Hello,

We make spring-applied brakes and want to show them at work. Please design a six-axis bench robot arm with a brake on every axis, a tool changer and a two-finger hand. On our stands and in customers' training rooms it will lift half-litre bottles by the neck (0.55 kg full, caps of 28 to 30 mm) and carry them between two places. With other tools it must handle 5 kg.

It stands in a bench. The supporting plate lies 250 mm below the top surface, and we drill it to your drawing. The split bench top closes round the arm and leaves a round opening of 320 mm, which should look closed. From the base axis to the wrist's bending axis we need 650 mm of reach. The base must turn through at least 280 degrees, and every axis must reach 180 degrees a second. Two people lift the arm in, so keep it under 50 kg. The tool face follows ISO 9409-1-31.5-4-M5.

Our brakes are thin 24 V rings with a through bore: 0.5, 1 and 2 N m, 46, 58 and 87 mm across. In a stop or power cut they must hold the arm with 5 kg in any pose. We must also be able to free one axis at a time with the cabinet dead. We change brakes often, so that should not mean opening a greased gearbox.

The cabinet is ours, with 200 V servo drives and 24 V. Please bring four air lines at 6 bar up onto the arm for later tools. It works indoors, behind guards.

We expect 50 arms a year at a middle price: sound and good-looking, not luxurious. The builder is a small machine shop. Dies and moulds will not pay at that number, and two fitters assemble each arm by hand.

Regards

The designer's answer:

**What 5 kg asks of each axis**

The worst case is the arm stretched level. The tool point then lies 300 + 402 + 249 = 951 mm from the shoulder axis J2, so the payload alone asks 5 × 9.81 × 0.951 = 47 N m. The links and their drives bring this to about 122 N m. By the same sum J3 needs about 58 N m, and J4 and J5 about 15 each. A stop with all brakes shutting at full speed is harder on bearings than on gears, and sizes J4.

**One drive pattern, six times**

A belt beside each joint would shorten the drives. But a brake on the motor's side of a belt no longer holds if the belt fails. I put everything in line: strain-wave reducer, brake, coupling, motor. The reducer multiplies the brake's torque, so these small brakes are enough.

| Axis | Reducer | Motor | Rated at the joint | Needed | Brake holds |
|---|---|---|---|---|---|
| J1, J2 | size 32, 100:1 | 750 W | 137 N m | 122 (J2) | 200 |
| J3 | size 25, 100:1 | 400 W | 67 | 58 | 100 |
| J4 | size 25, 100:1 | 200 W | 45 | 15 | 100 |
| J5 | size 17, 80:1 | 100 W | 17 | 15 | 40 |
| J6 | size 14, 50:1 | 100 W | 5.4 | payload on its axis | 25 |

The motor sets J4: 0.64 × 100 × 0.7 = 45 N m. On J2 the motor could give 2.39 × 100 × 0.7 = 167, so the reducer's 137 governs. J2 is the slowest axis at 202°/s, where its motor turns at 3,370 rpm.

J4 would have torque enough with a size 17. But its crossed roller bearing carries the whole forearm, and I estimate a tilt of 180 N m in the worst stop, against about 160 for a size 17 bearing. It gets a size 25.

**Changing a brake without opening the gearbox**

An adapter closes each reducer with an O-ring and a lip seal, and carries the input shaft's bearing. The brake sits on the adapter, under a housing that carries the motor. On J2 to J5 every second flange screw bears on the adapter, so the reducer stays clamped and sealed while the housing is off. J1 and J6 are sunk into their castings and screwed from the output side, so there the reducer must come out first. That is the price of compact ends. J4's housing has to slide back past J3's flange. With a full round flange it would run 8 mm into that and strike the screw heads too, and J3's drive would have to come off first. So a corner is milled from J4's flange, which then clears J3's by 1 mm; J3's housing is the same part. Before release the adapters of J1 and J6 must get screws of their own into their reducers, so that each pair comes out as one closed unit. That takes extra holes in bought flanges, and room for them has to be worked out with the maker. The model still lacks these screws.

An Oldham coupling spares us lining up the motor's bearings with the shaft's.

**Standing in the bench**

J1's output lies 260 mm above the plate. Reducer, brake housing and motor take 57 + 83 + 97 = 237 mm, so all but the top 10 mm of the drive hangs inside the base, with 23 mm below it for the encoder's plug. The motor comes out through a hatch in your plate. That is more than drilling: the hatch is still to be drawn and agreed with you. Above the bench this drive would only lift the shoulder.

The in-line drive fills J1's centre, so cables cannot pass there, and a free loop would sweep the bench. Instead one 29 mm sleeve rolls as a U in a drum round the column. A bend of three diameters needs 2 × 87 + 29 = 203 mm of height; between pan and cover there are 217. The cover turns with the turret. It is 311 mm across and leaves 4.5 mm all round in your opening.

**Links that return to the middle plane**

The upper arm hangs on the outer side of both turret and elbow. The elbow therefore brings the forearm's axis back into the plane of J1.

The upper arm is 34 mm thick and must carry J1's peak of 333 N m in twist. As an open channel with 6 mm walls it would see about 150 MPa: 3 × 333,000 / (186 × 6²). As a closed box of about 130 × 28 mm, with an inner wall of 5, it sees 9 MPa in its plain stretches: 333,000 / (2 × 130 × 28 × 5). At the edges of the core holes it is about four times that, 37 MPa; fatigue there has yet to be worked out. I close it, and the forearm too. Pressed steel plugs shut the core holes.

**A wrist with an offset**

Three wrist axes through one point would need belts or bevel gears, or a much longer wrist with J6's whole drive ahead of J5. I let J6's drive pass beside J5's. J5's flange has a radius of 39.5 and J6's housing 27.5, together 67, so the axes stand 68 mm apart. The controller must then solve the wrist by iteration.

The forearm holds the wrist from one side. The second arm of a fork would have to stand beyond J5's motor, more than 115 mm past the forearm's axis.

**Hard stops that spare the castings**

J1, J2 and J3 have steel pins with urethane rings. A slow bump goes into the ring. In a harder blow the pin's 16 mm neck bends at about 205 N m (16³/6 × 300 MPa). With a lever of 34 mm that limits the force to about 6 kN. The castings must still be calculated for that. A bent pin is renewed; a cracked casting would cost a link. J1's stops lie at ±162.7°.

**Hand and changer**

A braked gear motor of 0.5 N m drives two racks through a pinion of 7.2 mm radius: 0.5 / 0.0072 / 2 = 35 N each. I count on 20 N at a jaw with dry guides. Four rubber pads in 90° vees then hold about 4 × 14 × 0.6 = 34 N, against a bottle of 5.4 N. Steel lips also pass under the neck's ring. The vees close to 27 mm and open to 50.

The changer is bought. A spring locks its balls and 24 V frees them, so a power cut drops nothing.

**What fifty a year allows**

Base, turret, upper arm, elbow housing, forearm and wrist body are sand cast in A356. Patterns pay at this number and dies do not, and milling from solid cannot make a closed box. Casting asks for walls of about 6 mm, 1 to 1.5° of draft and 2.5 mm of stock on machined faces.

Adapters and brake housings are turned from 6061. Input shafts are 42CrMo4 with a hardened seal track. Hubs and flanges are turned from stainless 303. Rings, panels and brackets are laser cut from stainless 304, and the drum is aluminium sheet. The hand's lid is printed in PA12. Three sizes of input shaft serve all six axes.

**Cables, air and release**

From the turret a 35 mm conduit arches to the elbow. From there a 20 mm sleeve runs to a connector on the forearm and on to the wrist. Every loop is held at both ends. Four air lines end in unions at the elbow. Each moving link down to the wrist has its own earth lug, so none of these is earthed through a bearing.

A board in the base carries a suppressor and a current shunt for each brake. A socket above the main connector takes a hand-held box with its own 24 V, which frees one brake at a time. A loaded axis then drops, so the arm must be propped first.

**Order of assembly**

Dowels are pressed into the loose links, never into a built-in reducer, whose rollers would take the press. Then the base gets J1 and the drum's pan, the turret goes on, and J2 is built into it. Upper arm, elbow with J4 and J3, forearm, wrist and hand follow. The harness comes last, except for the sleeve, which is clamped in the drum before the turret comes down. A gauge pin through both links zeroes J1 to J5; J6 takes a blade in two notches.

**Check against the brief**

- Payload 5 kg: met for static torque with the load's centre at the tool point; J2 uses 122 of 137 N m and J5 15 of 17. J6 has only 5.4 N m for a load off its axis. Acceleration under load is to be tested.
- Reach 650 mm: met, 742.
- Base turn 280°: met, 320.
- Speed 180°/s: met by rating, 202 on the slowest axis.
- Mass under 50 kg: met, about 43 kg by adding up the pieces. To be weighed.
- Bench depth: met, the base is 250 mm high. Opening: closed but for a ring of 4.5 mm, the lined slot where the sleeve comes up, and the hole round J1's stop pin.
- Tool face: met, with four M5 on 31.5 mm, spigot 40, bore 20 and pin hole 5.
- Holding without power: met, at least 1.6 times the gravity load. Stopping from full speed is to be tested.
- Freeing one axis with the cabinet dead: socket and board are provided; the hand-held box is still to be built and tested.
- Brake change with the gearbox closed: met on J2 to J5, with the arm propped meanwhile; missed on J1 and J6.
- Bottles: caps of 28 to 30 mm fit; grip to be tested.
- Air: met, as far as the elbow, with unions for 10 bar against your 6; the tube must be bought to match.
- Your cabinet: the motors take 200 V and the brakes 24 V. Please tell us whether your drives read these encoders and your controller can solve this wrist.
- Price: not costed; to be done before release.

**Weak spots**

- Leaning forward or back, the arm meets the bench at about 114°, before J2 reaches its stop at 122.6°. The controller's zones must keep it off.
- J3's rear stop lies 39° beyond its working range, and J4 to J6 have no hard stops; there only the controller protects the leads, and with the cabinet dead nothing does. J3 needs a nearer stop, and J4 to J6 stops of their own.
- The conduit must be a grade that flexes at 80 mm radius.
- Pilot and dowel enter each link together with only 0.05 mm of play at the pilot, so some joints may need fitting by hand. A position tolerance for the dowel holes has to be set to avoid that.

design.py (build123d, millimetres) builds the pieces and their assembly, and ends with product, the parts list, where each made piece names the folder of its shop programs. Its other words: bodies: what moves as one, the first standing still; joins: how the copies of a body hold; joints: a tree, each at 0 in the pose drawn; stops: copies that meet at the end of a range; couples: gears, screws, belts and cables; cables: drawn only; order: each copy with the way it comes from, and how far; show: about six seconds of the product at work; stands: false if it is held, hung or bolted down; mounted: what a wall, door or bench holds; yearly: how many are made in a year; spec: the ratings, loads, sizes and flows of such a product; drives: what moves each axis; tools: tool points with their payload. Part 1 of 4:

FILE: design.py
"""Six-axis bench robot arm: sand-cast links, six in-line drives with holding brakes, tool changer and two-finger hand."""

import functools
import math
from types import SimpleNamespace as Sizes

from build123d import *


# ---------------------------------------------------------------- axes
BASE_H = 250  # the column is sunk in the bench up to here
SHOULDER_X, SHOULDER_Z = -40, 440  # J2, from the J1 axis and the floor
ARM_LENGTH = 300  # J2 to J3
ELBOW_OFFSET = 88  # J3 to the J4 axis
FOREARM_REACH = 392  # J3 to J5, along the J4 axis
WRIST_OFFSET = 68  # J5 to the J6 axis
LEAN, FOLD, ROLL, BEND, TWIST = 15.5, 131, 50, 146, -135
SIDE = 80  # near faces of turret and elbow housing, from the arm's middle plane

# ---------------------------------------------------------------- shop sizes
PITCH = {2.5: 0.45, 3: 0.5, 4: 0.7, 5: 0.8, 6: 1, 8: 1.25, 10: 1.5}
CLEARANCE = {2.5: 2.9, 3: 3.4, 4: 4.5, 5: 5.5, 6: 6.6, 8: 9, 10: 11}
HEAD = {2.5: 4.5, 3: 5.5, 4: 7, 5: 8.5, 6: 10, 8: 13, 10: 16}
HEX_KEY = {2.5: 2, 3: 2.5, 4: 3, 5: 4, 6: 5, 8: 6, 10: 8}
THREAD = {3: 8, 4: 9, 5: 11, 6: 12, 8: 18}  # depth of the blind threads in castings
SLIP, TUBE_SLIP = 0.05, 0.1  # play of a pilot, and of a brake housing in its casting, taken off the spigot
M5 = 0.01  # a ground bearing journal, tolerance m5, is this much over size
LEAD = 0.5  # lead-in chamfer
STOCK, DRAFT, WALL, RIB, ROOT = 2.5, 1.5, 6, 5, 3  # castings: machining stock, draft in degrees, wall, rib, inside radius
COVER, PLATE, THICK_PLATE = 1.52, 1.9, 3.04  # aluminium and steel sheet
CORE_PLUG, CORE_WALL = (36, 7, 1.2), 5  # DIN 443 cups close the core holes of the long links, in an inner wall of this thickness
# Hard stops: a mild steel pin with a screwed flange. Its urethane ring takes a bump at jogging speed; a harder blow bends its neck, and the pin is renewed
STOP_FLANGE, STOP_SCREWS, STOP_SCREW = (52, 36, 7), (35, 19), (5, 16)  # the flange's diameter, width across its flats, and thickness
STOP_NECK, STOP_LIP, BUFFER, BUFFER_Z = 16, (28, 1.5), (26, 36, 12), 35  # the ring begins this far from the flange's seat
STOP_RECESS, J1_STOP_RECESS, STOP_BOSS = 13, 3, 64  # in the upper arm, flange and screw heads lie below the face
ZERO_PIN, SMALL_ZERO_PIN, ZERO_DEPTH, ZERO_NOTCH = 6, 4, 10, (4, 2)  # a gauge pin through both links of a joint zeroes its encoder; J6 takes a blade in two notches

# ---------------------------------------------------------------- drives; z runs from the output face toward the motor
NOSE = 4  # the output stands this far out of the reducer's housing
RECESS = 2  # a link is centred on the output over this depth
DOWEL_TIGHT, DOWEL_ROOM = 0.01, 1  # a link holds its m6 dowel in a hole reamed this much under size; in the output's H7 hole the tip stays this far off the floor
PROUD = 8  # the output face stands this far out of the casting that holds the reducer
# Input side in three sizes, z from the back of the reducer's flange
LARGE = Sizes(name="large", nose=(14, 21), key=(5, 16, 3), hub=30, cam=12, hub_screw=(4, 8), seal=(17, 30, 7), seal_z=5, bearing=("6004", 20, 42, 12, 27), seat=27, circlip=(19, 1.2, 4),
              collar=26, square=(30, 36), coupling=Sizes(od=35, tenon=(8, 4), disc=10, hub=26, lock=(5, 8), grams=55), room=(89, 69), od=100, length=83, rim=6, cord=1.5,
              brake=Sizes(nm=2, watts=13, od=87, bore=37, pcd=72, screw=(4, 35), sleeve=7, flange=4, disc=6, plate=4, length=26, grams=720),
              frame=80, pilot=(70, 3), pcd=90, screw=(5, 16), flange=8, shaft=(19, 35), shaft_key=(6, 22, 2.8))
MEDIUM = Sizes(name="medium", nose=(12, 18), key=(4, 10, 2.5), hub=24, cam=9, hub_screw=(4, 6), seal=(15, 26, 7), seal_z=5, bearing=("6003", 17, 35, 10, 22.8), seat=25, circlip=(16.2, 1, 3.8),
               collar=22, square=(25, 30), coupling=Sizes(od=29, tenon=(7, 3), disc=8, hub=22, lock=(4, 6), grams=35), room=(60, 60), od=66, length=72, rim=5, cord=1.5,
               brake=Sizes(nm=1, watts=11.5, od=58, bore=31, pcd=50, screw=(3, 25), sleeve=5, flange=3, disc=5, plate=3, length=19, grams=210),
               frame=60, pilot=(50, 3), pcd=70, screw=(4, 12), flange=6, shaft=(14, 30), shaft_key=(5, 20, 2.3))
SMALL = Sizes(name="small", nose=(8, 15), key=(2, 10, 1.2), hub=18, cam=6, hub_screw=(3, 5), seal=(10, 18, 4), seal_z=3.5, bearing=("6901", 12, 24, 6, 15.8), seat=16, circlip=(11.5, 1, 3.3),
              collar=15, square=(15, 18.5), coupling=Sizes(od=19, tenon=(4.5, 2.5), disc=6.5, hub=17, lock=(3, 5), grams=13), room=(48, 44), od=55, length=55, rim=4, cord=1,
              brake=Sizes(nm=0.5, watts=6.6, od=46, bore=20, pcd=39, screw=(3, 20), sleeve=4.6, flange=2.5, disc=4, plate=2.5, length=15, grams=115),
              frame=40, pilot=(30, 2.5), pcd=46, screw=(4, 12), flange=6, shaft=(8, 25), shaft_key=(3, 14, 1.4))
BRAKES = [size.brake for size in (LARGE, LARGE, MEDIUM, MEDIUM, SMALL, SMALL)]  # J1 to J6
BRAKE_GAP = 0.1  # on each side of a released disc
FLOAT = 0.25  # on each side of a coupling's disc
PORT, PORT_BEND, BUSH_L = 8, 8, 5.5  # the brake's lead and its plug are drawn out through this hole, on this radius; a bush then lines it
FLANGE_CUT, FLANGE_CUT_R = (-20, -33.5), 5  # beyond this corner the flange of the size 25 brake housings is milled off, so that J4's slides back past J3's flange and screw heads
# Housed strain wave units; out and bolts are (circle, number, thread)
R32 = Sizes(size=32, ratio=100, rated=137, od=138, seat=45, back=57, body=113, face=78, centre=26, spigot=(90, 3), teeth=81.3, out=(55, 8, 10), out_depth=17, bolts=(125, 12, 6), dowel=(5, 12), grams=2200, input=LARGE)
R25 = Sizes(size=25, ratio=100, rated=67, od=107, seat=36, back=46, body=86, face=58, centre=20, spigot=(67, 3), teeth=63.5, out=(42, 8, 8), out_depth=14, bolts=(96, 8, 5), dowel=(4, 10), grams=1100, input=MEDIUM)
R17 = Sizes(size=17, ratio=80, rated=22, od=79, seat=29, back=37, body=63, face=38, centre=10, spigot=(48, 2), teeth=43.2, out=(27, 6, 5), out_depth=10, bolts=(71, 6, 4), dowel=(3, 8), grams=460, input=SMALL)
R14 = Sizes(size=14, ratio=50, rated=5.4, od=73, seat=27, back=34, body=56, face=31, centre=11, spigot=(40, 2), teeth=35.6, out=(23, 6, 4), out_depth=9, bolts=(65, 6, 4), dowel=(3, 8), grams=320, input=SMALL)
# Servo motors: length behind the flange face, with the encoder
M750 = Sizes(watts=750, nm=2.39, amps=4.4, length=97, grams=2200, finish="black paint", input=LARGE)
M400 = Sizes(watts=400, nm=1.27, amps=2.5, length=100, grams=1150, finish="black paint", input=MEDIUM)
M200 = Sizes(watts=200, nm=0.64, amps=1.6, length=85, grams=800, finish="aluminium", input=MEDIUM)
M100 = Sizes(watts=100, nm=0.32, amps=0.9, length=75, grams=400, finish="aluminium", input=SMALL)
ENCODER_L = 20
SOCKET, PLUG = (10, 14, 5), (15, 22, 13)  # across, along, high
ENCODER_SOCKET, BRAKE_PLUG = 12.5, (6, 4.5, 12)  # round, so that neither of a motor's plugs goes on the other's socket

# ---------------------------------------------------------------- base: origin on the floor, on J1
J1_Z = BASE_H + 10  # output face
FOOT, FOOT_T, FOOT_HOLES, FOOT_DOWEL, FOOT_DOWELS = 200, 15, 84, 8, ((-50, -90), (-50, 90))  # four M10 come up through the bench's plate
COLUMN_D, LEDGE_T = 158, 14
# The bench's plate closes the base from below, and has a hatch through which J1's motor is changed
J1_FLOOR = J1_Z - R32.back - 2 * LARGE.rim
BOX_X, BOX_Y, BOX_H, BOX_WALL = 175, 70, 174, 8  # the box for the electrics: rear face, half width, height
REAR_OPENING, REAR_PLATE, REAR_Z = (116, 138), (138, 162), 88
SIDE_OPENING, SIDE_PLATE, SIDE_AT = (60, 76), (72, 102), (131, 100)
EARTH_Z, EARTH_SEAT, EARTH_SCREW = 30, 21, (5, 16)  # the earth stud, below the battery panel
SLEEVE_HOLE_AT, SLEEVE_HOLE, SLEEVE_WALL = (104, 42), 44, 7  # in the far wall of the box
J1_STOP = (100, 22)  # the turret's pin, ahead of J1 and toward the upper arm
STOP_POST = Sizes(wide=25, reach=106, top=228)  # opposite the pin, whose ring meets it at 162.7 degrees each way
J1_ZERO = 74.5  # straight ahead

# ---------------------------------------------------------------- cable drum: round the column, below the bench's top; angles run from the box, anticlockwise from above
# The leads of J2 to J6 lie in one sleeve, whose U rolls between the pan on the base and the cover on the turret, and goes half as far as J1.
DRUM_R, DRUM_SHEET, DRUM_WALL, DRUM_RIM = 154, 1.21, (33, 304), 190  # the pan's wall: inner radius, thickness, its ends, and its top above the floor
DRUM_FLOOR, DRUM_FLOOR_GAP, DRUM_FLOOR_SCREWS = (94, 158), 156, [(55, 88), (-73, 73), (-73, -73), (55, -88)]  # the gap is for the box
DRUM_HOLE, DRUM_CROWN, DRUM_BRIM, DRUM_DROP, DRUM_SKIRT, DRUM_BEND = R32.body + 3, 84, 100, 23, 65, 6  # the cover's brim lies low, so that the upper arm passes over it
DRUM_COVER_SCREWS = [(58, 35), (-58, 35), (-66, -20)]  # as the turret's underside has them
DRUM_GUIDE_R, DRUM_GUIDE, DRUM_GUIDE_H = 112, (16, 102), 36  # one on each side of the stop pin, at these angles from it; they keep the sleeve off the post
DRUM_NOSE = 217  # of the sleeve's U, when J1 is at 0
DRUM_U = [(86, 138.5, 87, 0), (43, 135.5, 93.5, 0), (19.5, 135.5, 79.5, 29), (0.5, 138, 18.5, 78)]  # each half: angle behind the nose, radius, height from the middle, and slope
PAN_CLIP_AT, COVER_CLIP_AT = (135, 72, 0), (135, 78, 5)  # radius, angle, and skew
DRUM_SLOT_AT, DRUM_SLOT, STOP_HOLE = (124, 34), (90, 38), (56, 39, 8)  # in the cover: the sleeve's way out, and the hole for the stop pin

# ---------------------------------------------------------------- turret: origin on J2 in its back plane, z toward the upper arm
TURRET_W, TURRET_TOP, TURRET_T, TURRET_CORNER, TURRET_EDGE = 236, 99, 42, 60, 6
TURRET_LOW = J1_Z - RECESS - SHOULDER_Z  # underside of the foot
TURRET_CURL, TURRET_TAPER = 62, 7
TURRET_FOOT_T, TURRET_FOOT_R, TURRET_PAD = 22, 56, 80
TURRET_J1 = (-SHOULDER_X, TURRET_T - SIDE)  # x and z of the J1 axis
TURRET_SEAT = TURRET_T + PROUD - R32.seat
TURRET_ROOM = [(92, -140, 22), (58, 39, 60), (-58, 39, 60), (-92, -140, 22)]  # outside of the walls round the cored pockets
TURRET_EYES = [(x, y) for x in (-106, 106) for y in (-33, -66)]  # M8, for lifting brackets
TURRET_SPARES = [(x, y) for y in (-71, 71) for x in (-74, 74)]  # M6, in a square round J2
TURRET_BLANKS = [(-105, 10), (-105, -102)]  # M5, with blanking screws
TURRET_BRACKET_AT, TURRET_BRACKET_SCREWS = (106, -60), [(0, 27), (0, -42)]  # on its back
TURRET_RING, J2_ZERO = 71, 84  # the second lines up when the arm is upright
TURRET_STOP, TURRET_STOP_BOSS = (TURRET_J1[0] - J1_STOP[0], TURRET_J1[1] + J1_STOP[1]), 44
TURRET_EARTH = TURRET_SPARES[1]  # in the back of that boss

# ---------------------------------------------------------------- upper arm: origin on J2 in its inner face, x to J3, z outward
ARM_T, ARM_EDGE = 34, 8
ARM_OUTLINE = [(0, 0, 75), (156, 96, 200), (ARM_LENGTH, 0, 66), (139, 156, -120)]  # circles that the outline runs round
ARM_JOINTS = [Sizes(x=0, unit=R32, pocket=74, floor=20, hub=(48, 36), screw=35), Sizes(x=ARM_LENGTH, unit=R25, pocket=60, floor=22, hub=(42, 26), screw=35)]
HUB_PROUD, HUB_SCREW = 11, (8, 25)
ARM_STOPS = [(161, 0), (195, -50)]  # the first meets the turret at 122.6 degrees each way, the second the elbow at 153 and -59
ARM_CORE_HOLES, ARM_EARTH = [(72, -38), (118, -58), (213, 18), (252, -44)], (180, -84)
J3_ZERO = 62  # lines up when the forearm is square to the arm

# ---------------------------------------------------------------- elbow housing: origin on J3 in its near face, x rearward along J4
ELBOW_FRONT, ELBOW_T, ELBOW_EDGE, ELBOW_BARREL = 98, R25.seat - PROUD, 7, 62
ELBOW_OUTLINE = [(-82, -54, 20), (35, -25, 48), (43, 35, 40), (30, 118, -36), (-44, 128, 22), (-94, 142, 8)]
ELBOW_ROOM = [(-52, -48, 24), *ELBOW_OUTLINE[1:-1], (-63, 134, 16)]
ELBOW_STOP, ELBOW_STOP_BOSS = (-10, 108), 28  # a boss, with a rib to the hub, backs the wall where the rear stop of J3 meets it
ELBOW_EARTHS = [(73, 22), (60, -36)]
J4_ZERO, J4_RELIEF = 68, (-56, 36, 2.5)  # the first lines up at a quarter turn; a groove in the plate lets the J4 flange by: its start, width and depth
BRACKET_X, BRACKET_Z, BRACKET_SCREWS = -87, -SIDE - 58, [(0, -11), (0, 11)]  # the flat on the J4 barrel
J4_X = ELBOW_FRONT + PROUD  # J3 to the J4 output face

# ---------------------------------------------------------------- forearm: origin on the J4 output face, x to the wrist, z along J5
FOREARM_L = FOREARM_REACH - J4_X
FOREARM_IN, FOREARM_OUT, FOREARM_EDGE, FOREARM_HEEL = 50, 84, 6, 24
LEG_R, LEG_T, LEG_PAD = 42, 20, 30
FOREARM_OUTLINE = [(0, -36, 6), (165, 350, 400), (FOREARM_L, 0, 40), (165, 430, -400), (0, 36, 6)]
FOREARM_ROOM = [(52, -30, 14), *FOREARM_OUTLINE[1:-1], (52, 24, 14)]
WRIST_POCKET, WRIST_POCKET_FLOOR = 38, 77
FOREARM_CORE_HOLES, FOREARM_EARTH, FOREARM_RING = [(68, -10), (204, -8)], (146, 17), 59
FOREARM_CONNECTOR = [(92, 18), (112, 18)]
FOREARM_CLIPS, FOREARM_CLIP_Y, FOREARM_CLIP_Z, CLIP_PAD = (62, 182), 37.7, 71.5, 18  # a pad on each side of the connector

# ---------------------------------------------------------------- wrist body: origin where J4 and J5 meet, x toward the tool, z along J5
J5_Z = FOREARM_IN + RECESS
WRIST_TOP, WRIST_SEAT, WRIST_R = J5_Z - PROUD, J5_Z - R17.seat, 45
RING_D, RING_BACK, RING_FLOOR, RING_FRONT, RING_THREAD = 86, 31, 41, 51, 12
WRIST_OUTLINE = [(0, 0, WRIST_R), (RING_BACK + 6, -54, 8), (RING_FRONT - 6.5, -34, 10)]
J5_ZERO, J5_ZERO_ANGLE, J5_ZERO_BEND = 46, -20, -120  # radius and angle in the wrist body, and where J5 then stands
RING_CLIP_X, RING_FLAT, CLIP_FLAT = 37, 2, 1  # cable clips sit on flats of the ring and of J5's brake housing
WRIST_EARTH = (-27, 31)  # y and z, on the face of the ring
J6_X = RING_FLOOR + 2 * SMALL.rim + R14.back

# ---------------------------------------------------------------- flange, changer and hand: z toward the fingers
DISC_D, DISC_T, DISC_RECESS, DISC_SCREWS, DISC_NOTCH = 54, 12, (36, 6), (47, 6, 3), 5
FLANGE_T, FLANGE_RIM, FLANGE_DOWEL = 10, 4, (3, 8)
FLANGE_SPIGOT, FLANGE_BORE, FLANGE_BOLTS, FLANGE_PIN = 40, (20, 6), (31.5, 4, 5), (5, 7)  # ISO 9409-1-31.5-4-M5
DISC_THREAD, HAND_THREAD, GUIDE_THREAD, SMALL_THREAD = 7, 6.5, 7, 7  # depths; the last is that of the hand's M3 holes
CHANGER_D, MASTER_T, TOOL_PLATE_T = 62, 20, 14
HAND_W, HAND_H, HAND_L, HAND_PILOT = 64, 42, 84, 24
HAND_SCREWS = [(x, y) for x in (-20, 20) for y in (-12, 12)]
HAND_BAY, HAND_BAY_Z, HAND_BAY_FLOOR = (48, 57), 39.5, -14  # the motor's room
RACK_ROOM, RACK_Z = (59, 30), 72
MODULE, PINION_TEETH, PINION_T = 0.8, 18, 8
RACK_L, RACK_T, RACK_BACK, RACK_TEETH = 36, 11.9, 14.95, 13
RACK_KEY, RACK_KEY_AT, JAW_STROKE = (17, 6), (9, 11.5), 16
GUIDE_T, GUIDE_SCREWS = PLATE, [(x, y) for x in (-24, 24) for y in (-18, 18)]
FINGER_L, FINGER_FOOT, FINGER_W, FINGER_BACK, PAD = 28, 4, 30, 34, (12, 16, 2)
PAD_AT, PAD_Z = 12.5, 16  # a pad's middle, from the point of its vee and from the foot
VEE, LIP_VEE, VEE_R = 30, 25, 3.5  # points of the 90 degree vees at half stroke, from the hand's axis
LIP_SCREWS = [(27, y) for y in (-10.5, 10.5)]
LID_WALL, LID_SKIRT, LID_SCREWS = 2.5, 14, [(x, z) for x in (-28, 28) for z in (20, 60)]
GEAR_MOTOR, GEAR_MOTOR_SHAFT, GEAR_MOTOR_BOSS, GEAR_MOTOR_PCD = (22, 58), (4, 14, 1.5), (12, 2), 17

# ---------------------------------------------------------------- harness
POWER_LEAD, SIGNAL_LEAD, AIR_LINE, BOARD_LEAD, BRAKE_LEAD, EARTH_LEAD, CELL_LEAD = 6, 5, 4, 4, 2.5, 3, 2
WIRE, SLEEVE, TRUNK, BRANCH, TOOL_TRUNK = 1, 29, 20, 16, 8  # braided sleeves, 0.5 thick: all that passes J1; the wrist's leads from the elbow on; those of J2; the tool's two
# Corrugated conduit of nominal size 29 with its M40 fitting. The leads of J3 to J6 and the tool, earth and air lie loose in it.
CONDUIT = Sizes(d=35, bore=29, thread=40, across=46, long=38, nut=(46, 5), grams=45)
FITTING_TAIL = 10
# Rubber-lined P-clips, by the diameter that they hold; reach is from its axis to the screw
CLIPS = {8: Sizes(m=5, wide=12, t=0.8, liner=1.5, reach=12.5, grams=(4.9, 0.9)), 16: Sizes(m=5, wide=12, t=0.8, liner=1.5, reach=14.5, grams=(6.8, 1.7)),
         20: Sizes(m=5, wide=12, t=0.8, liner=1.5, reach=17, grams=(7.7, 2.1)), 29: Sizes(m=5, wide=12, t=0.8, liner=1.5, reach=22, grams=(10.7, 3)),
         35: Sizes(m=6, wide=15, t=1, liner=1.8, reach=26.5, grams=(18.4, 4.7))}

UP, DOWN = (Align.CENTER, Align.CENTER, Align.MIN), (Align.CENTER, Align.CENTER, Align.MAX)


# ================================================================ features
def circle_of(d, n, start=None):
    """n points on a circle, straddling the x axis."""
    turns = [math.radians((180 / n if start is None else start) + 360 * k / n) for k in range(n)]
    return [(d / 2 * math.cos(t), d / 2 * math.sin(t)) for t in turns]


def corners(w, h):
    return [(x * w / 2, y * h / 2) for x, y in ((-1, -1), (1, -1), (1, 1), (-1, 1))]


def mirrored(points):
    return [(x, -y) for x, y in points]


def shifted(points, by):
    return [(x + by[0], y + by[1]) for x, y in points]


def swung(points, degrees):
    c, s = math.cos(math.radians(degrees)), math.sin(math.radians(degrees))
    return [(c * x - s * y, s * x + c * y) for x, y in points]


def rise(run, angle=DRAFT):
    return run * math.tan(math.radians(angle))


def outline(circles, inset=0):
    """A face whose edge runs anticlockwise round circles (x, y, r) on their common tangents; a negative r is a hollow."""
    rings = [(x, y, r - inset) for x, y, r in circles]
    pairs = list(zip(rings, rings[1:] + rings[:1]))
    ways = [math.atan2(b[1] - a[1], b[0] - a[0]) + math.asin((a[2] - b[2]) / math.dist(a[:2], b[:2])) for a, b in pairs]
    on = lambda c, t: (c[0] + c[2] * math.sin(t), c[1] - c[2] * math.cos(t))
    with BuildSketch(mode=Mode.PRIVATE) as shape:
        with BuildLine():
            for k, (a, b) in enumerate(pairs):
                turn = (ways[k] - ways[k - 1]) % math.tau - (math.tau if a[2] < 0 else 0)
                if a[2]:
                    ThreePointArc(on(a, ways[k - 1]), on(a, ways[k] - turn / 2), on(a, ways[k]))
                Line(on(a, ways[k]), on(b, ways[k]))
        make_face()
    face = shape.face()
    return face if face.normal_at().Z > 0 else -face


def rounded(w, h, r):
    return outline([(x, y, r) for x, y in corners(w - 2 * r, h - 2 * r)])


def polygon(points, plane=Plane.XY):
    with BuildSketch(plane, mode=Mode.PRIVATE) as shape:
        with BuildLine():
            Polyline(*points, close=True)
        make_face()
    return shape.sketch


def turned(profile, mode=Mode.ADD):
    """Revolves (diameter, z) points about z."""
    revolve(polygon([(d / 2, z) for d, z in profile], Plane.XZ), Axis.Z, mode=mode)


def slab(circles, z0, z1, edge):
    """A drafted slab, widest at z0, with its upper edge rounded."""
    with BuildPart() as part:
        extrude(Plane.XY.offset(z0) * outline(circles), z1 - z0, taper=DRAFT)
        fillet(part.faces().sort_by(Axis.Z)[-1].edges(), edge)
    return part.part


def pockets(room, bosses, ribs, z0, z1, closed=False):
    """The cast pockets that bosses (x, y, d) and ribs (from, to) leave of a room, drafted from z0 to their floor at z1; closed ones have a floor at each end."""
    with BuildSketch(mode=Mode.PRIVATE) as plan:
        add(room)
        for x, y, d in bosses:
            with Locations((x, y)):
                Circle(d / 2, mode=Mode.SUBTRACT)
        for a, b in ribs:
            with Locations(((a[0] + b[0]) / 2, (a[1] + b[1]) / 2)):
                Rectangle(math.dist(a, b), RIB, math.degrees(math.atan2(b[1] - a[1], b[0] - a[0])), mode=Mode.SUBTRACT)
    hollows = []
    for face in plan.faces():
        face = Face(face.outer_wire().offset_2d(-ROOT - 1.5).offset_2d(ROOT + 1.5))  # rounds the corners
        face = face if face.normal_at().Z > 0 else -face
        with BuildPart() as hollow:
            extrude(Plane.XY.offset(z0) * face, z1 - z0, taper=DRAFT)
            faces = hollow.faces().sort_by(Axis.Z)
            fillet([*faces[-1].edges(), *(faces[0].edges() if closed else [])], ROOT)
        hollows.append(hollow.part)
    return hollows


def blend(part, where):
    """Rounds a casting's hollow corners at the places for which where(middle of the edge) holds."""
    sides = {edge: [] for edge in part.edges() if where(edge.center())}
    for face in part.faces():
        for edge in filter(sides.__contains__, face.edges()):
            sides[edge].append(face.normal_at(edge @ 0.5))
    sharp = {edge: normals[0] - normals[1] for edge, normals in sides.items() if len(normals) == 2 and normals[0].dot(normals[1]) < 0.8}
    fillet([edge for edge, across in sharp.items() if all(part.part.is_inside(edge @ 0.5 + across * side) for side in (-0.2, 0.2))], ROOT)


def bored(plane, points, d, depth, lead=0):
    """Flat-bottomed holes into the face that plane lies on."""
    with Locations(plane), Locations(*points):
        Cylinder(d / 2, depth, align=DOWN, mode=Mode.SUBTRACT)
        if lead:
            Cone(d / 2, d / 2 + lead, lead, align=DOWN, mode=Mode.SUBTRACT)


def tapped(plane, points, m, depth, through=False):
    """Threads at their major diameter; a blind one is drilled two pitches deeper."""
    bored(plane, points, m, depth)
    if not through:
        bored(plane, points, tap_drill(m), depth + 2 * PITCH[m])


def tap_drill(m):
    return {2.5: 2.05, 8: 6.8}.get(m, round(m - PITCH[m], 1))


def facing(origin, x_dir, z_dir):
    return Plane(origin, x_dir=x_dir, z_dir=z_dir)


def top(z, x=0, y=0):
    return Plane.XY.shift_origin((x, y, 0)).offset(z)


def underside(z, x=0, y=0):
    return facing((x, y, z), (1, 0, 0), (0, 0, -1))


def dowel_at(unit):
    return [(unit.out[0] / 2, 0)]


def dowel_hole(unit):
    """Diameter and depth of a link's dowel hole, in the floor of its recess."""
    return unit.dowel[0] - DOWEL_TIGHT, unit.dowel[1] / 2 + DOWEL_ROOM


def output_seat(plane, unit, through):
    """Where a link sits on a reducer's output: centring recess, screw holes and dowel hole."""
    bored(plane, [(0, 0)], unit.face, RECESS, LEAD)
    bored(plane, circle_of(*unit.out[:2]), CLEARANCE[unit.out[2]], through)
    bored(plane.offset(-RECESS), dowel_at(unit), *dowel_hole(unit))


def stop_place(at, axis):
    """A stop pin's place and turn: its flange lies along its path round the joint's axis."""
    return at, math.degrees(math.atan2(at[1] - axis[1], at[0] - axis[0])) + 90


def stop_threads(stops):
    return [p for at, turn in stops for p in shifted(swung(corners(*STOP_SCREWS), turn), at)]


def stop_seats(plane, stops, deep):
    """The recess takes the blow's shear, and the four screws its moment."""
    bored(plane, [at for at, _ in stops], STOP_FLANGE[0], deep, LEAD)
    tapped(plane.offset(-deep), stop_threads(stops), STOP_SCREW[0], THREAD[STOP_SCREW[0]])


def thread_depth(m, screw, grip):
    return screw - grip + 1.5 * PITCH[m]


def stack(unit):
    """Reducer flange, adapter and brake housing flange, which one ring of screws clamps."""
    return unit.back - unit.seat + 2 * unit.input.rim


def stack_screw(unit):
    return unit.bolts[2], 5 * math.ceil((stack(unit) + 1.8 * unit.bolts[2]) / 5)


def keeper_screw(unit):
    """Every second screw bears on the adapter, and keeps the reducer clamped and sealed while the brake housing is off."""
    return unit.bolts[2], stack_screw(unit)[1] - 5


def stack_thread(unit):
    return max(thread_depth(*stack_screw(unit), stack(unit)), thread_depth(*keeper_screw(unit), stack(unit) - unit.input.rim))


# ================================================================ links
BASE_REAR = facing((BOX_X, 0, REAR_Z), (0, 1, 0), (1, 0, 0))
BASE_SIDE = facing((SIDE_AT[0], -BOX_Y, SIDE_AT[1]), (1, 0, 0), (0, -1, 0))
BASE_EARTH = BASE_SIDE.shift_origin((SIDE_AT[0], -BOX_Y, EARTH_Z))
BASE_SLEEVE = facing((SLEEVE_HOLE_AT[0], BOX_Y + STOCK + rise(BOX_H - STOCK - SLEEVE_HOLE_AT[1], 1), SLEEVE_HOLE_AT[1]), (-1, 0, 0), (0, 1, 0))
POST_ANGLE = math.degrees(math.atan2(J1_STOP[1], J1_STOP[0]))
REAR_SCREWS = [(x, y) for x in (-50, 0, 50) for y in (-75, 75)]
SIDE_SCREWS = corners(48, SIDE_PLATE[1] - 12)
MILL_R = 10  # corners of milled openings


@functools.cache
def base_casting():
    low, high, ledge = -STOCK, BASE_H + STOCK, J1_FLOOR - LEDGE_T
    wide = COLUMN_D + 2 * rise(high - low, 1)
    grown = STOCK + rise(BOX_H, 1)
    with BuildPart() as part:
        turned([(0, low), (wide, low), (COLUMN_D, high), (0, high)])
        with BuildSketch(top(low)):
            RectangleRounded(FOOT, FOOT, FOOT / 2 - FOOT_HOLES)
        extrude(amount=FOOT_T - low, taper=DRAFT)
        with BuildSketch(top(low, (BOX_X + grown) / 2)):
            RectangleRounded(BOX_X + grown, 2 * (BOX_Y + grown), 8)
        extrude(amount=BOX_H - low, taper=1)
        with BuildSketch(top(BOX_H - 2)), Locations(Rot(0, 0, POST_ANGLE)):  # post of the J1 stop
            RectangleRounded(STOP_POST.reach + 1, STOP_POST.wide + 2 * rise(STOP_POST.top - BOX_H - BUFFER[2] / 2, 1), ROOT + 1, align=(Align.MIN, Align.CENTER))
        extrude(amount=STOP_POST.top - BOX_H + 2, taper=1)
        fillet(part.edges().filter_by_position(Axis.Z, FOOT_T - 0.01, FOOT_T + 0.01).filter_by(lambda e: max(abs(e.center().X), abs(e.center().Y)) < FOOT / 2 - 8), ROOT)
        blend(part, lambda at: BOX_H - 1 < at.Z < STOP_POST.top + 1)
        neck = LARGE.od - 2 * STOCK
        inner = wide - 2 * WALL - 2 * rise(ledge - low, 1)
        turned([(0, low), (wide - 2 * WALL, low), (inner, ledge - 5), (inner - 10, ledge), (neck, ledge), (neck - 1, J1_FLOOR + STOCK), (R32.od - 12, J1_FLOOR + STOCK), (R32.od - 6, J1_FLOOR + STOCK + ROOT), (R32.od - 3, high), (0, high)], Mode.SUBTRACT)
        add(box_room(low), mode=Mode.SUBTRACT)
    return part.part


def box_room(low):
    """The inside of the box, open below and toward the column."""
    near, far = BOX_Y - BOX_WALL + 3, BOX_Y + STOCK + rise(BOX_H, 1) - SLEEVE_WALL
    with BuildPart() as room:
        with BuildSketch(top(low, (BOX_X - BOX_WALL + 3 + 20) / 2, (far - near) / 2)):
            RectangleRounded(BOX_X - BOX_WALL + 3 - 20, near + far, 8)
        extrude(amount=BOX_H - WALL - low, taper=1)
        fillet(room.faces().sort_by(Axis.Z)[-1].edges(), ROOT)
    return room.part


def make_base():
    with BuildPart() as base:
        add(base_casting())
        split(bisect_by=top(0))
        split(bisect_by=top(BASE_H), keep=Keep.BOTTOM)
        split(bisect_by=BASE_REAR, keep=Keep.BOTTOM)
        bored(top(BASE_H), [(0, 0)], R32.od + 1, BASE_H - J1_FLOOR, 1)
        bored(top(J1_FLOOR), [(0, 0)], LARGE.od, LEDGE_T + 1, LEAD)
        tapped(top(J1_FLOOR), circle_of(*R32.bolts[:2]), R32.bolts[2], LEDGE_T + 1, True)
        bored(top(BASE_H), [(-J1_ZERO, 0)], SMALL_ZERO_PIN, ZERO_DEPTH)
        tapped(top(FOOT_T), corners(2 * FOOT_HOLES, 2 * FOOT_HOLES), 10, FOOT_T, True)
        tapped(top(FOOT_T), DRUM_FLOOR_SCREWS, 5, FOOT_T, True)
        bored(top(FOOT_T + 1), FOOT_DOWELS, FOOT_DOWEL, FOOT_T + 1)
        with BuildSketch(BASE_SIDE):
            RectangleRounded(SIDE_PLATE[0] + 2, SIDE_PLATE[1] + 2, MILL_R)
        extrude(amount=8, mode=Mode.SUBTRACT)
        for plane, opening, screws in ((BASE_REAR, REAR_OPENING, REAR_SCREWS), (BASE_SIDE, SIDE_OPENING, SIDE_SCREWS)):
            with BuildSketch(plane):
                RectangleRounded(*opening, MILL_R)
            extrude(amount=-BOX_WALL - 1, mode=Mode.SUBTRACT)
            tapped(plane, screws, 4, BOX_WALL + 1, True)
        bored(BASE_EARTH.offset(8), [(0, 0)], EARTH_SEAT, 8)
        tapped(BASE_EARTH, [(0, 0)], EARTH_SCREW[0], BOX_WALL + 1, True)
        bored(BASE_SLEEVE.offset(1), [(0, 0)], SLEEVE_HOLE, SLEEVE_WALL + 2)
    return base.part


TURRET_UNDER = facing((TURRET_J1[0], TURRET_LOW, TURRET_J1[1]), (1, 0, 0), (0, -1, 0))
TURRET_STOPS = [stop_place((-J1_STOP[0], J1_STOP[1]), (0, 0))]
TURRET_PAD_Y = TURRET_LOW + TURRET_FOOT_T
TURRET_DECK_Y = TURRET_PAD_Y - 5
TURRET_BRACKET_THREADS = shifted(TURRET_BRACKET_SCREWS, TURRET_BRACKET_AT)


def curl(inset):
    """The turret's section: a flat face that curls under to the foot."""
    low = TURRET_LOW - STOCK - 1
    with BuildPart() as part:
        with BuildSketch(Plane.YZ):
            with Locations((low + TURRET_CURL, -1)):
                Ellipse(TURRET_CURL - inset, TURRET_T + 1 - inset)
                Rectangle(300, 2 * (TURRET_T + 1 - inset), align=(Align.MIN, Align.CENTER))
        extrude(amount=TURRET_W, both=True)
    return part.part


@functools.cache
def turret_casting():
    half, low = TURRET_W / 2, TURRET_LOW - STOCK - 1
    side = [(half - TURRET_TAPER, low - 5, 0), (half - 200, -108, 200), (half - TURRET_CORNER, TURRET_TOP - TURRET_CORNER, TURRET_CORNER)]
    shape = side + [(-x, y, r) for x, y, r in side[::-1]]
    heel = half - TURRET_TAPER
    with BuildPart() as part:
        extrude(outline(shape), TURRET_T + 2, taper=DRAFT)
        add(curl(0), mode=Mode.INTERSECT)
        front = [edge for face in part.faces() if face.normal_at().Z > 0.2 for edge in face.edges()]
        fillet([edge for edge in front if front.count(edge) == 1 and edge.center().Z > 1], TURRET_EDGE)
        room = outline(TURRET_ROOM, WALL + 1)
        bosses = [(0, 0, R32.od + 6), *((x, y, 18) for x, y in TURRET_EYES + TURRET_SPARES + TURRET_BLANKS + TURRET_BRACKET_THREADS[1:]), (0, J2_ZERO + 2, 20)]
        ribs = [((0, 0), end) for end in ((-55, -175), (55, -175), (-130, -125), (130, -125), (-110, 100), (110, 100), (0, 110))]
        with BuildPart(mode=Mode.SUBTRACT):
            add(pockets(room, bosses, ribs, 0, TURRET_T - WALL))
            add(curl(WALL), mode=Mode.INTERSECT)
        turned([(0, 0), (R32.body - 2 * STOCK, 0), (R32.body - 2 * STOCK - 2 * rise(TURRET_T), TURRET_T), (0, TURRET_T)], Mode.SUBTRACT)
        add(turret_foot(heel, low))
        blend(part, lambda at: abs(at.Z) + abs(at.Y - TURRET_DECK_Y) < 0.1)
    return part.part


def turret_foot(heel, low):
    (x1, z1), reach = TURRET_J1, TURRET_FOOT_R - TURRET_J1[1]
    deck, pad = TURRET_DECK_Y, TURRET_PAD_Y + STOCK + 1
    with BuildPart() as foot:
        with BuildSketch(Plane.YZ):  # seen from the side: the deck between its drafted faces
            Polygon((low, 0), (low + rise(reach, 1), -reach), (deck - rise(reach, 1), -reach), (deck, 0), align=None)
        extrude(amount=TURRET_W, both=True)
        boss = TURRET_LOW + J1_STOP_RECESS + THREAD[STOP_SCREW[0]] + 8
        for x, wide, root, tip in ((x1, TURRET_PAD, pad, pad - rise(reach, 1)), (x1 - TURRET_PAD / 2 - 22, 9, deck + 45, deck - 16), (TURRET_STOP[0], TURRET_STOP_BOSS, boss, boss - rise(reach, 1))):  # the pad for the screws, a gusset and the stop's boss
            with BuildSketch(top(0, x, (low + 4 + root) / 2)):
                Rectangle(wide, root - low - 4)
            with BuildSketch(top(-reach, x, (low + 4 + tip) / 2)):
                Rectangle(wide - 2 * rise(reach, 1), tip - low - 4)
            loft()
        plan = outline([(heel, 0, 0), (-heel, 0, 0), (22 - heel, -12, 20), (x1, z1, TURRET_FOOT_R)])
        extrude(Plane.XZ * plan, 300, both=True, mode=Mode.INTERSECT)
    return foot.part


def make_turret():
    with BuildPart() as turret:
        add(turret_casting())
        split(bisect_by=TURRET_UNDER, keep=Keep.BOTTOM)
        bored(underside(0), [(0, 0)], R32.od + 1, TURRET_SEAT)
        bored(underside(TURRET_SEAT), [(0, 0)], R32.body, TURRET_T, LEAD)
        tapped(underside(TURRET_SEAT), circle_of(*R32.bolts[:2]), R32.bolts[2], stack_thread(R32))
        tapped(underside(0), mirrored([*TURRET_BRACKET_THREADS, TURRET_EARTH]), 5, THREAD[5])
        bored(top(TURRET_T), [(0, J2_ZERO)], ZERO_PIN, TURRET_T)
        with Locations((TURRET_J1[0], TURRET_PAD_Y, -2)):
            Box(TURRET_PAD + 2, 10, 100, align=(Align.CENTER, Align.MIN, Align.MAX), mode=Mode.SUBTRACT)
        output_seat(TURRET_UNDER, R32, TURRET_FOOT_T)
        stop_seats(TURRET_UNDER, TURRET_STOPS, J1_STOP_RECESS)
        tapped(TURRET_UNDER, DRUM_COVER_SCREWS, 5, THREAD[5])
        bored(TURRET_UNDER, [(-J1_ZERO, 0)], SMALL_ZERO_PIN, TURRET_FOOT_T)
        for points, m in ((TURRET_EYES, 8), (TURRET_SPARES, 6), (TURRET_BLANKS, 5)):
            tapped(top(TURRET_T), points, m, THREAD[m])
    return turret.part


ARM_ZEROS = [(J2_ZERO, 0), (ARM_LENGTH - J3_ZERO, 0)]
ARM_STOP_PLACES = [stop_place(at, (joint.x, 0)) for at, joint in zip(mirrored(ARM_STOPS), ARM_JOINTS)]


def core_holes(points, face):
    """The cored holes by which the core of a closed link stands in the mould."""
    bored(top(face + CORE_WALL + 1), points, CORE_PLUG[0] - 2 * STOCK, CORE_WALL + STOCK + 1)


@functools.cache
def upper_arm_casting():
    """A closed box from hub to hub, which carries the torque of J1 in twist; the bosses of the stops make a bulkhead across it. Beyond the hubs it has open pockets."""
    hubs, room = [(j.x, -1, j.unit.face + 16) for j in ARM_JOINTS], outline(ARM_OUTLINE, WALL)
    bosses = [*hubs, *((x, y, STOP_BOSS) for x, y in ARM_STOPS), *((x, y, 16) for x, y in ARM_ZEROS), (ARM_EARTH[0], ARM_EARTH[1] - 4, 22)]
    ribs = [*(((j.x, -1), p) for j, p in zip(ARM_JOINTS, ARM_ZEROS)), (ARM_STOPS[0], (ARM_STOPS[0][0], 45)), (ARM_STOPS[1], ARM_EARTH)]
    span = lambda more: Pos(ARM_LENGTH / 2, 0) * rounded(ARM_LENGTH + more, 400, 0)
    with BuildPart() as part:
        add(slab(ARM_OUTLINE, -STOCK, ARM_T, ARM_EDGE))
        add(pockets(room & span(-WALL), bosses, ribs, CORE_WALL, ARM_T - WALL, True), mode=Mode.SUBTRACT)
        add(pockets(room - span(WALL), hubs, [], -STOCK, ARM_T - WALL), mode=Mode.SUBTRACT)
        core_holes(ARM_CORE_HOLES, 0)
    return part.part


def make_upper_arm():
    with BuildPart() as arm:
        add(upper_arm_casting())
        split(bisect_by=top(0))
        for joint in ARM_JOINTS:
            output_seat(underside(0, joint.x), joint.unit, ARM_T)
            bored(top(ARM_T), [(joint.x, 0)], joint.pocket, ARM_T - joint.floor, LEAD)
            tapped(top(joint.floor), [(joint.x, 0)], HUB_SCREW[0], joint.floor, True)
        stop_seats(underside(0), ARM_STOP_PLACES, STOP_RECESS)
        bored(underside(0), mirrored(ARM_CORE_HOLES), CORE_PLUG[0], CORE_WALL + 1, LEAD)
        bored(underside(0), ARM_ZEROS, ZERO_PIN, ZERO_DEPTH)
        tapped(underside(0), mirrored([ARM_EARTH]), 5, THREAD[5])
    return arm.part


ELBOW_FACE = facing((-ELBOW_FRONT, ELBOW_OFFSET, -SIDE), (0, 0, 1), (-1, 0, 0))
ELBOW_J4_T = R25.seat - PROUD
ELBOW_FLAT = underside(BRACKET_Z, BRACKET_X, ELBOW_OFFSET)

@functools.cache
def elbow_housing_casting():
    front, far, high = ELBOW_OUTLINE[0][0] - ELBOW_OUTLINE[0][2], -SIDE - ELBOW_BARREL, ELBOW_OUTLINE[-1][1] + ELBOW_OUTLINE[-1][2]
    back, deep = ELBOW_J4_T + 4.5 - ELBOW_FRONT, -ELBOW_T - far
    wall = lambda x: polygon([(front, -ELBOW_T), (front + rise(deep, 1), far), (x - rise(deep, 1), far), (x, -ELBOW_T)], Plane.XZ)
    barrel = (ELBOW_OFFSET, -SIDE, ELBOW_BARREL - 1)
    with BuildPart() as part:
        add(slab(ELBOW_OUTLINE, -ELBOW_T, 0, ELBOW_EDGE))
        room = outline(ELBOW_ROOM, WALL + 1)
        bosses = [(0, 0, R25.od + 6), (0, -J3_ZERO, 18), (*ELBOW_STOP, ELBOW_STOP_BOSS)]
        add(pockets(room, [*bosses, (40, -10, 100), (40, 35, 90)], [((0, 0), (-70, 155)), ((0, 0), ELBOW_STOP)], -ELBOW_T, -WALL), mode=Mode.SUBTRACT)
        turned([(0, -ELBOW_T), (R25.body - 2 * STOCK, -ELBOW_T), (R25.body - 2 * STOCK - 2 * rise(ELBOW_T), 0), (0, 0)], Mode.SUBTRACT)
        turned([(R25.body - 2 * STOCK, -ELBOW_T), (R25.body - 2 * STOCK + 0.2, -ELBOW_T - STOCK), (R25.od + 1, -ELBOW_T - STOCK), (R25.od + 2, -ELBOW_T)])
        for x, foot in ((back, ELBOW_OFFSET - ELBOW_BARREL - 1), (front + 15, -50)):  # the plate that holds J4, and the thinner web below it
            with BuildPart():
                extrude(wall(x), 200, both=True)
                extrude(Plane.YZ * outline([(high, -ELBOW_T, 0), (foot, -ELBOW_T, 0), barrel]), 200, both=True, mode=Mode.INTERSECT)
        with BuildPart():  # the hood over the J4 flange
            extrude(polygon([(high, -ELBOW_T), (high - 1, -SIDE), (high - 6, -SIDE), (high - 7, -ELBOW_T)], Plane.YZ), 200, both=True)
            extrude(Plane.XZ * outline([(-44, -ELBOW_T, 0), (back - 5, -ELBOW_T, 0), (back - 5, -SIDE, 0), (-72, 24 - SIDE, 24)]), 200, both=True, mode=Mode.INTERSECT)
        blend(part, lambda at: abs(at.X - front - 15) + abs(at.Z + ELBOW_T) < 0.1)
    return part.part


def make_elbow_housing():
    with BuildPart() as elbow:
        add(elbow_housing_casting())
        split(bisect_by=ELBOW_FACE, keep=Keep.BOTTOM)
        bored(underside(-ELBOW_T - STOCK), [(0, 0)], R25.od + 3, STOCK)
        bored(underside(-ELBOW_T), [(0, 0)], R25.body, ELBOW_T, LEAD)
        tapped(underside(-ELBOW_T), circle_of(*R25.bolts[:2]), R25.bolts[2], stack_thread(R25))
        tapped(underside(-ELBOW_T), mirrored(ELBOW_EARTHS), 5, THREAD[5])
        split(bisect_by=ELBOW_FLAT, keep=Keep.BOTTOM)
        tapped(ELBOW_FLAT, BRACKET_SCREWS, 5, THREAD[5])
        bored(top(0), [(0, -J3_ZERO)], ZERO_PIN, ELBOW_T)
        bored(ELBOW_FACE, [(0, -J4_ZERO)], SMALL_ZERO_PIN, ELBOW_J4_T + 6)
        bored(ELBOW_FACE, [(0, 0)], R25.body, ELBOW_J4_T, LEAD)
        bored(ELBOW_FACE.offset(-ELBOW_J4_T), [(0, 0)], R25.od + 2, ELBOW_FRONT - ELBOW_J4_T + J4_RELIEF[0] - 2)
        tapped(ELBOW_FACE, circle_of(*R25.bolts[:2]), R25.bolts[2], ELBOW_J4_T, True)
        with BuildSketch(top(-ELBOW_T, J4_RELIEF[0], ELBOW_OFFSET)):
            RectangleRounded(2 * ELBOW_FRONT, J4_RELIEF[1], MILL_R, align=(Align.MIN, Align.CENTER))
        extrude(amount=J4_RELIEF[2], mode=Mode.SUBTRACT)
    return elbow.part


FOREARM_ROOT = facing((-RECESS, 0, 0), (0, 0, 1), (-1, 0, 0))
FOREARM_CLIP_SEATS = [facing((x, FOREARM_CLIP_Y, FOREARM_CLIP_Z), (0, 0, 1), (0, 1, 0)) for x in FOREARM_CLIPS]
FOREARM_ZERO = shifted(circle_of(2 * J5_ZERO, 1, J5_ZERO_ANGLE + J5_ZERO_BEND), (FOREARM_L, 0))[0]


@functools.cache
def forearm_casting():
    """A closed box, like the upper arm."""
    parting, front = FOREARM_IN - STOCK, FOREARM_OUTLINE[0][0] - FOREARM_OUTLINE[0][2]
    tall, heel = parting + LEG_R, LEG_T + STOCK
    with BuildPart() as part:
        add(slab(FOREARM_OUTLINE, parting, FOREARM_OUT, FOREARM_EDGE))
        with BuildSketch(Plane.XZ):  # the outer face rounds over to the root
            with Locations((front - 1 + FOREARM_HEEL, FOREARM_OUT + 0.5 - FOREARM_HEEL)):
                Rectangle(FOREARM_HEEL, FOREARM_HEEL, align=(Align.MAX, Align.MIN))
                Circle(FOREARM_HEEL, mode=Mode.SUBTRACT)
        extrude(amount=LEG_R + 5, both=True, mode=Mode.SUBTRACT)
        for x in FOREARM_CLIPS:
            pad = outline([(CLIP_PAD / 3, -2, 2), (-CLIP_PAD / 3, -2, 2), (-CLIP_PAD, -16, 2), (CLIP_PAD, -16, 2)])
            extrude(top(parting, x, FOREARM_CLIP_Y + STOCK) * pad, FOREARM_OUT - FOREARM_EDGE - parting, taper=DRAFT)
        blend(part, lambda at: at.Y > CLIP_PAD and abs(at.Z - (parting + FOREARM_OUT - FOREARM_EDGE) / 2) < 1)
        bosses = [(FOREARM_L + 26, 0, 112), (FOREARM_ZERO[0] + 6, FOREARM_ZERO[1] - 4, 30), (102, 32, 48), (FOREARM_EARTH[0], FOREARM_EARTH[1] + 6, 26), *((x, 30, 22) for x in FOREARM_CLIPS)]
        add(pockets(outline(FOREARM_ROOM, WALL), bosses, [], FOREARM_IN + CORE_WALL, FOREARM_OUT - WALL, True), mode=Mode.SUBTRACT)
        core_holes(FOREARM_CORE_HOLES, FOREARM_IN)
        with BuildPart():  # the leg that goes down to the J4 output
            with BuildSketch(Plane.XZ):
                with BuildLine():
                    edge = Polyline((heel + 16, parting), (front, parting), (front + rise(tall, 1), -LEG_R), (heel - 1, -LEG_R), (heel + 0.5, parting - 16))
                    TangentArc(edge @ 1, edge @ 0, tangent=edge % 1)
                make_face()
            extrude(amount=LEG_R + 5, both=True)
            extrude(Plane.YZ * outline([(LEG_R - 1, parting, 0), (1 - LEG_R, parting, 0), (0, 0, LEG_R - 2)]), 60, both=True, mode=Mode.INTERSECT)
    return part.part


FOREARM_FACED = LEG_T + STOCK + 17  # the inner face is milled from here to the wrist


def make_forearm():
    with BuildPart() as forearm:
        add(forearm_casting())
        split(bisect_by=FOREARM_ROOT, keep=Keep.BOTTOM)
        for x, z in ((FOREARM_FACED, FOREARM_IN), (LEG_T, LEG_PAD)):
            with Locations((x, 0, z)):
                Box(400, 200, 100, align=(Align.MIN, Align.CENTER, Align.MAX), mode=Mode.SUBTRACT)
        output_seat(FOREARM_ROOT, R25, LEG_T + RECESS)
        output_seat(underside(FOREARM_IN, FOREARM_L), R17, FOREARM_OUT - FOREARM_IN)
        bored(top(FOREARM_OUT), [(FOREARM_L, 0)], WRIST_POCKET, FOREARM_OUT - WRIST_POCKET_FLOOR, LEAD)
        bored(underside(FOREARM_IN), mirrored(FOREARM_CORE_HOLES), CORE_PLUG[0], CORE_WALL + 1, LEAD)
        for plane, points in ((FOREARM_ROOT, [(J4_ZERO, 0)]), (underside(FOREARM_IN), mirrored([FOREARM_ZERO]))):
            bored(plane, points, SMALL_ZERO_PIN, ZERO_DEPTH)
        for points, m in (([FOREARM_EARTH], 5), (FOREARM_CONNECTOR, 4)):
            tapped(underside(FOREARM_IN), mirrored(points), m, THREAD[m])
        for seat in FOREARM_CLIP_SEATS:
            extrude(seat * rounded(2 * FOREARM_OUT, CLIP_PAD + 1, 0), STOCK, mode=Mode.SUBTRACT)
            tapped(seat, [(0, 0)], 5, THREAD[5])
    return forearm.part


WRIST_RING = facing((RING_FRONT, -WRIST_OFFSET, 0), (0, 0, 1), (1, 0, 0))
WRIST_EARTH_SEAT = facing((RING_FRONT, *WRIST_EARTH), (0, 0, -1), (1, 0, 0))
RING_CLIP = facing((RING_CLIP_X, -WRIST_OFFSET, RING_FLAT - RING_D / 2), (0, -1, 0), (0, 0, -1))


@functools.cache
def wrist_body_casting():
    r, low = RING_D / 2, WRIST_SEAT - STOCK
    with BuildPart() as part:
        add(slab(WRIST_OUTLINE, low, WRIST_TOP, 4))
        with BuildPart():
            with BuildSketch(Plane.XZ):
                Polygon((RING_BACK, 0), (RING_BACK + 0.8, -r), (RING_FRONT + 1.7, -r), (RING_FRONT + STOCK, 0), (RING_FRONT + 1.7, r), (RING_BACK + 0.8, r), align=None)
            extrude(amount=150, both=True)
            with BuildSketch(Plane.YZ):
                with Locations((-WRIST_OFFSET, 0)):
                    Circle(r)
            extrude(amount=60, mode=Mode.INTERSECT)
        turned([(0, low), (R17.body - 2 * STOCK, low), (R17.body - 2 * STOCK - 1.2, WRIST_TOP), (0, WRIST_TOP)], Mode.SUBTRACT)
    return part.part


def make_wrist_body():
    with BuildPart() as wrist:
        add(wrist_body_casting())
        split(bisect_by=WRIST_RING, keep=Keep.BOTTOM)
        split(bisect_by=RING_CLIP, keep=Keep.BOTTOM)
        tapped(RING_CLIP, [(0, 0)], 5, THREAD[5] - 1)
        tapped(WRIST_EARTH_SEAT, [(0, 0)], 5, THREAD[5])
        bored(underside(-RING_D), [(0, 0)], R17.od + 2, RING_D + WRIST_SEAT)
        bored(underside(WRIST_SEAT), [(0, 0)], R17.body, WRIST_TOP - WRIST_SEAT, LEAD)
        tapped(underside(WRIST_SEAT), circle_of(*R17.bolts[:2], 0), R17.bolts[2], stack_thread(R17))
        bored(WRIST_RING, [(0, 0)], R14.od + 1, RING_FRONT - RING_FLOOR, LEAD)
        bored(WRIST_RING.offset(RING_FLOOR - RING_FRONT), [(0, 0)], SMALL.od, RING_FLOOR, LEAD)
        tapped(WRIST_RING.offset(RING_FLOOR - RING_FRONT), circle_of(*R14.bolts[:2]), R14.bolts[2], RING_THREAD)
        bored(top(WRIST_TOP), circle_of(2 * J5_ZERO, 1, J5_ZERO_ANGLE), SMALL_ZERO_PIN, WRIST_TOP)
        with Locations(WRIST_RING), Locations((-RING_D / 2, 0)):
            Box(RING_D / 2, *ZERO_NOTCH, align=DOWN, mode=Mode.SUBTRACT)
    return wrist.part


# ================================================================ drives: adapters, brake housings and input shafts stand in the joint's frame, z from the back of the reducer's flange
def adapter_profile(unit):
    """Outside and inside, each as (diameter, z) from the reducer's side."""
    i, (spigot, deep), c = unit.input, unit.spigot, LEAD
    groove, bore, wide = spigot + 2.6 * i.cord, i.bearing[2], i.bearing[3]
    outer = [(unit.od - 2 * c, 0), (unit.od, c), (unit.od, i.rim), (i.room[0] - SLIP, i.rim), (i.room[0] - SLIP, i.seat - c), (i.room[0] - SLIP - 2 * c, i.seat)]
    front = [(groove, 0), (groove, 0.77 * i.cord), (spigot, 0.77 * i.cord), (spigot, deep + 0.3), (i.seal[1] - 4, deep + 0.3)]  # O-ring corner and pilot
    rear = [(i.seal[1] - 4, i.seal_z), (i.seal[1], i.seal_z), (i.seal[1], i.seal_z + i.seal[2]), (bore - 3, i.seal_z + i.seal[2] + 0.8), (bore - 3, i.seat - wide), (bore, i.seat - wide), (bore, i.seat - c), (bore + 2 * c, i.seat)]
    return outer, front, rear


def brake_holes(i):
    return circle_of(i.brake.pcd, 3, 30)


def brake_thread(i):
    return thread_depth(*i.brake.screw, i.brake.length)


def adapter(unit):
    """Closes the reducer."""
    i, (outer, front, rear) = unit.input, adapter_profile(unit)
    with BuildPart() as part:
        turned(outer + (front + rear)[::-1])
        bored(top(i.rim), circle_of(*unit.bolts[:2]), CLEARANCE[unit.bolts[2]], i.rim)
        tapped(top(i.seat), brake_holes(i), i.brake.screw[0], brake_thread(i))
    return part.part


def brake_housing_profile(unit):
    i, c = unit.input, LEAD
    end = i.pcd + 9  # the motor's flange needs this much; where the tube is slimmer, its end is a square collar
    collar = [(i.od, i.room[1]), (end, i.room[1]), (end, i.length - c), (end - 2 * c, i.length)] if end > i.od else [(i.od, i.length - c), (i.od - 2 * c, i.length)]
    outer = [(unit.od, i.rim), (unit.od, 2 * i.rim - c), (unit.od - 2 * c, 2 * i.rim), (i.od - TUBE_SLIP, 2 * i.rim), *((d - TUBE_SLIP, z) for d, z in collar)]
    front = [(i.room[0] + 2 * c, i.rim), (i.room[0], i.rim + c), (i.room[0], i.room[1]), (i.coupling.od + 2, i.room[1])]
    rear = [(i.coupling.od + 2, i.length - i.pilot[1] - 0.3), (i.pilot[0], i.length - i.pilot[1] - 0.3), (i.pilot[0], i.length - c), (i.pilot[0] + 2 * c, i.length)]
    return outer, front, rear


def motor_thread(i):
    return thread_depth(*i.screw, i.flange)


def port(i):
    return facing((0, i.od / 2, i.seat + i.brake.length + PORT_BEND), (1, 0, 0), (0, 1, 0))


HOUSING_CLIP = facing((0, CLIP_FLAT - SMALL.od / 2, (SMALL.room[1] + SMALL.length) / 2), (0, 0, -1), (0, -1, 0))


def notches(unit):
    """Centres and width of the flange's notches round the keeper screws; J6 is screwed from the other side, and has none."""
    return [] if unit is R14 else circle_of(*unit.bolts[:2])[1::2], HEAD[unit.bolts[2]] + 1.5


def brake_housing(unit):
    """Covers the brake and carries the motor."""
    i, (outer, front, rear) = unit.input, brake_housing_profile(unit)
    with BuildPart() as part:
        turned(outer + (front + rear)[::-1])
        if i.pcd + 9 > i.od:  # flats let the flange screws by
            with BuildSketch(top(i.room[1])):
                Circle(i.pcd)
                Rectangle(i.od, i.od, mode=Mode.SUBTRACT)
            extrude(amount=i.length, mode=Mode.SUBTRACT)
        bored(top(2 * i.rim), circle_of(*unit.bolts[:2]), CLEARANCE[unit.bolts[2]], i.rim)
        tapped(top(i.length), circle_of(i.pcd, 4), i.screw[0], motor_thread(i))
        centres, wide = notches(unit)
        for x, y in centres:
            extrude(top(i.rim) * outline([(x, y, wide / 2), (2 * x, 2 * y, wide / 2)]), i.rim, mode=Mode.SUBTRACT)
        bored(port(i), [(0, 0)], PORT, (i.od - i.room[0]) / 2 + 1)
        if unit is R25:
            extrude(top(i.rim, FLANGE_CUT[0] - unit.od / 2, FLANGE_CUT[1] - unit.od / 2) * rounded(unit.od, unit.od, FLANGE_CUT_R), i.rim, mode=Mode.SUBTRACT)
        if unit is R17:
            extrude(HOUSING_CLIP * rounded(CLIP_PAD - 4, i.od, 0), CLIP_FLAT, mode=Mode.SUBTRACT)
            tapped(HOUSING_CLIP, [(0, 0)], 5, THREAD[5] - 1)
    return part.part


def input_shaft_profile(i):
    (nose, long), track, journal, c = i.nose, i.seal[0], i.bearing[1] + M5, LEAD
    face, step = i.seat - i.bearing[3], i.seal_z + i.seal[2] + 0.3
    outer = [(nose - 2 * c, -long), (nose, c - long), (nose, 0), (track - 1.2, 0), (track, 1.5), (track, step), (journal - 0.6, step), (journal, step + 0.3), (journal, i.seat), (i.collar, i.seat), (i.collar, i.seat + 1), (i.square[1], i.seat + 1)]
    return outer, (i.circlip[0], face - i.circlip[1] - 0.3, face)


def square_end(i):
    return i.seat + i.brake.flange + i.brake.disc + 0.5


def tenon_end(i):
    return square_end(i) + i.coupling.tenon[1]


def key_place(i):
    return facing((i.nose[0] / 2 - i.key[2], 0, -i.nose[1] / 2), (0, 0, 1), (1, 0, 0))


def input_shaft(i):
    """It runs in its own bearing and the wave generator's."""
    outer, (groove, z0, z1) = input_shaft_profile(i)
    with BuildPart() as part:
        turned([(0, outer[0][1]), *outer, (i.square[1], tenon_end(i)), (0, tenon_end(i))])
        turned([(groove, z0), (i.collar, z0), (i.collar, z1), (groove, z1)], Mode.SUBTRACT)
        for z, wide in ((i.seat + 1, i.square[0]), (square_end(i), i.coupling.tenon[0] - SLIP)):
            with BuildSketch(top(z)):
                Circle(i.square[1])
                Rectangle(i.square[0], wide, mode=Mode.SUBTRACT)
            extrude(amount=tenon_end(i), mode=Mode.SUBTRACT)
        with BuildSketch(key_place(i)):
            SlotOverall(i.key[1], i.key[0])
        extrude(amount=i.key[0], mode=Mode.SUBTRACT)
    return part.part


def make_adapter_32():
    return adapter(R32)


def make_adapter_25():
    return adapter(R25)


def make_adapter_17():
    return adapter(R17)


def make_adapter_14():
    return adapter(R14)


def make_brake_housing_32():
    return brake_housing(R32)


def make_brake_housing_25():
    return brake_housing(R25)


def make_brake_housing_17():
    return brake_housing(R17)
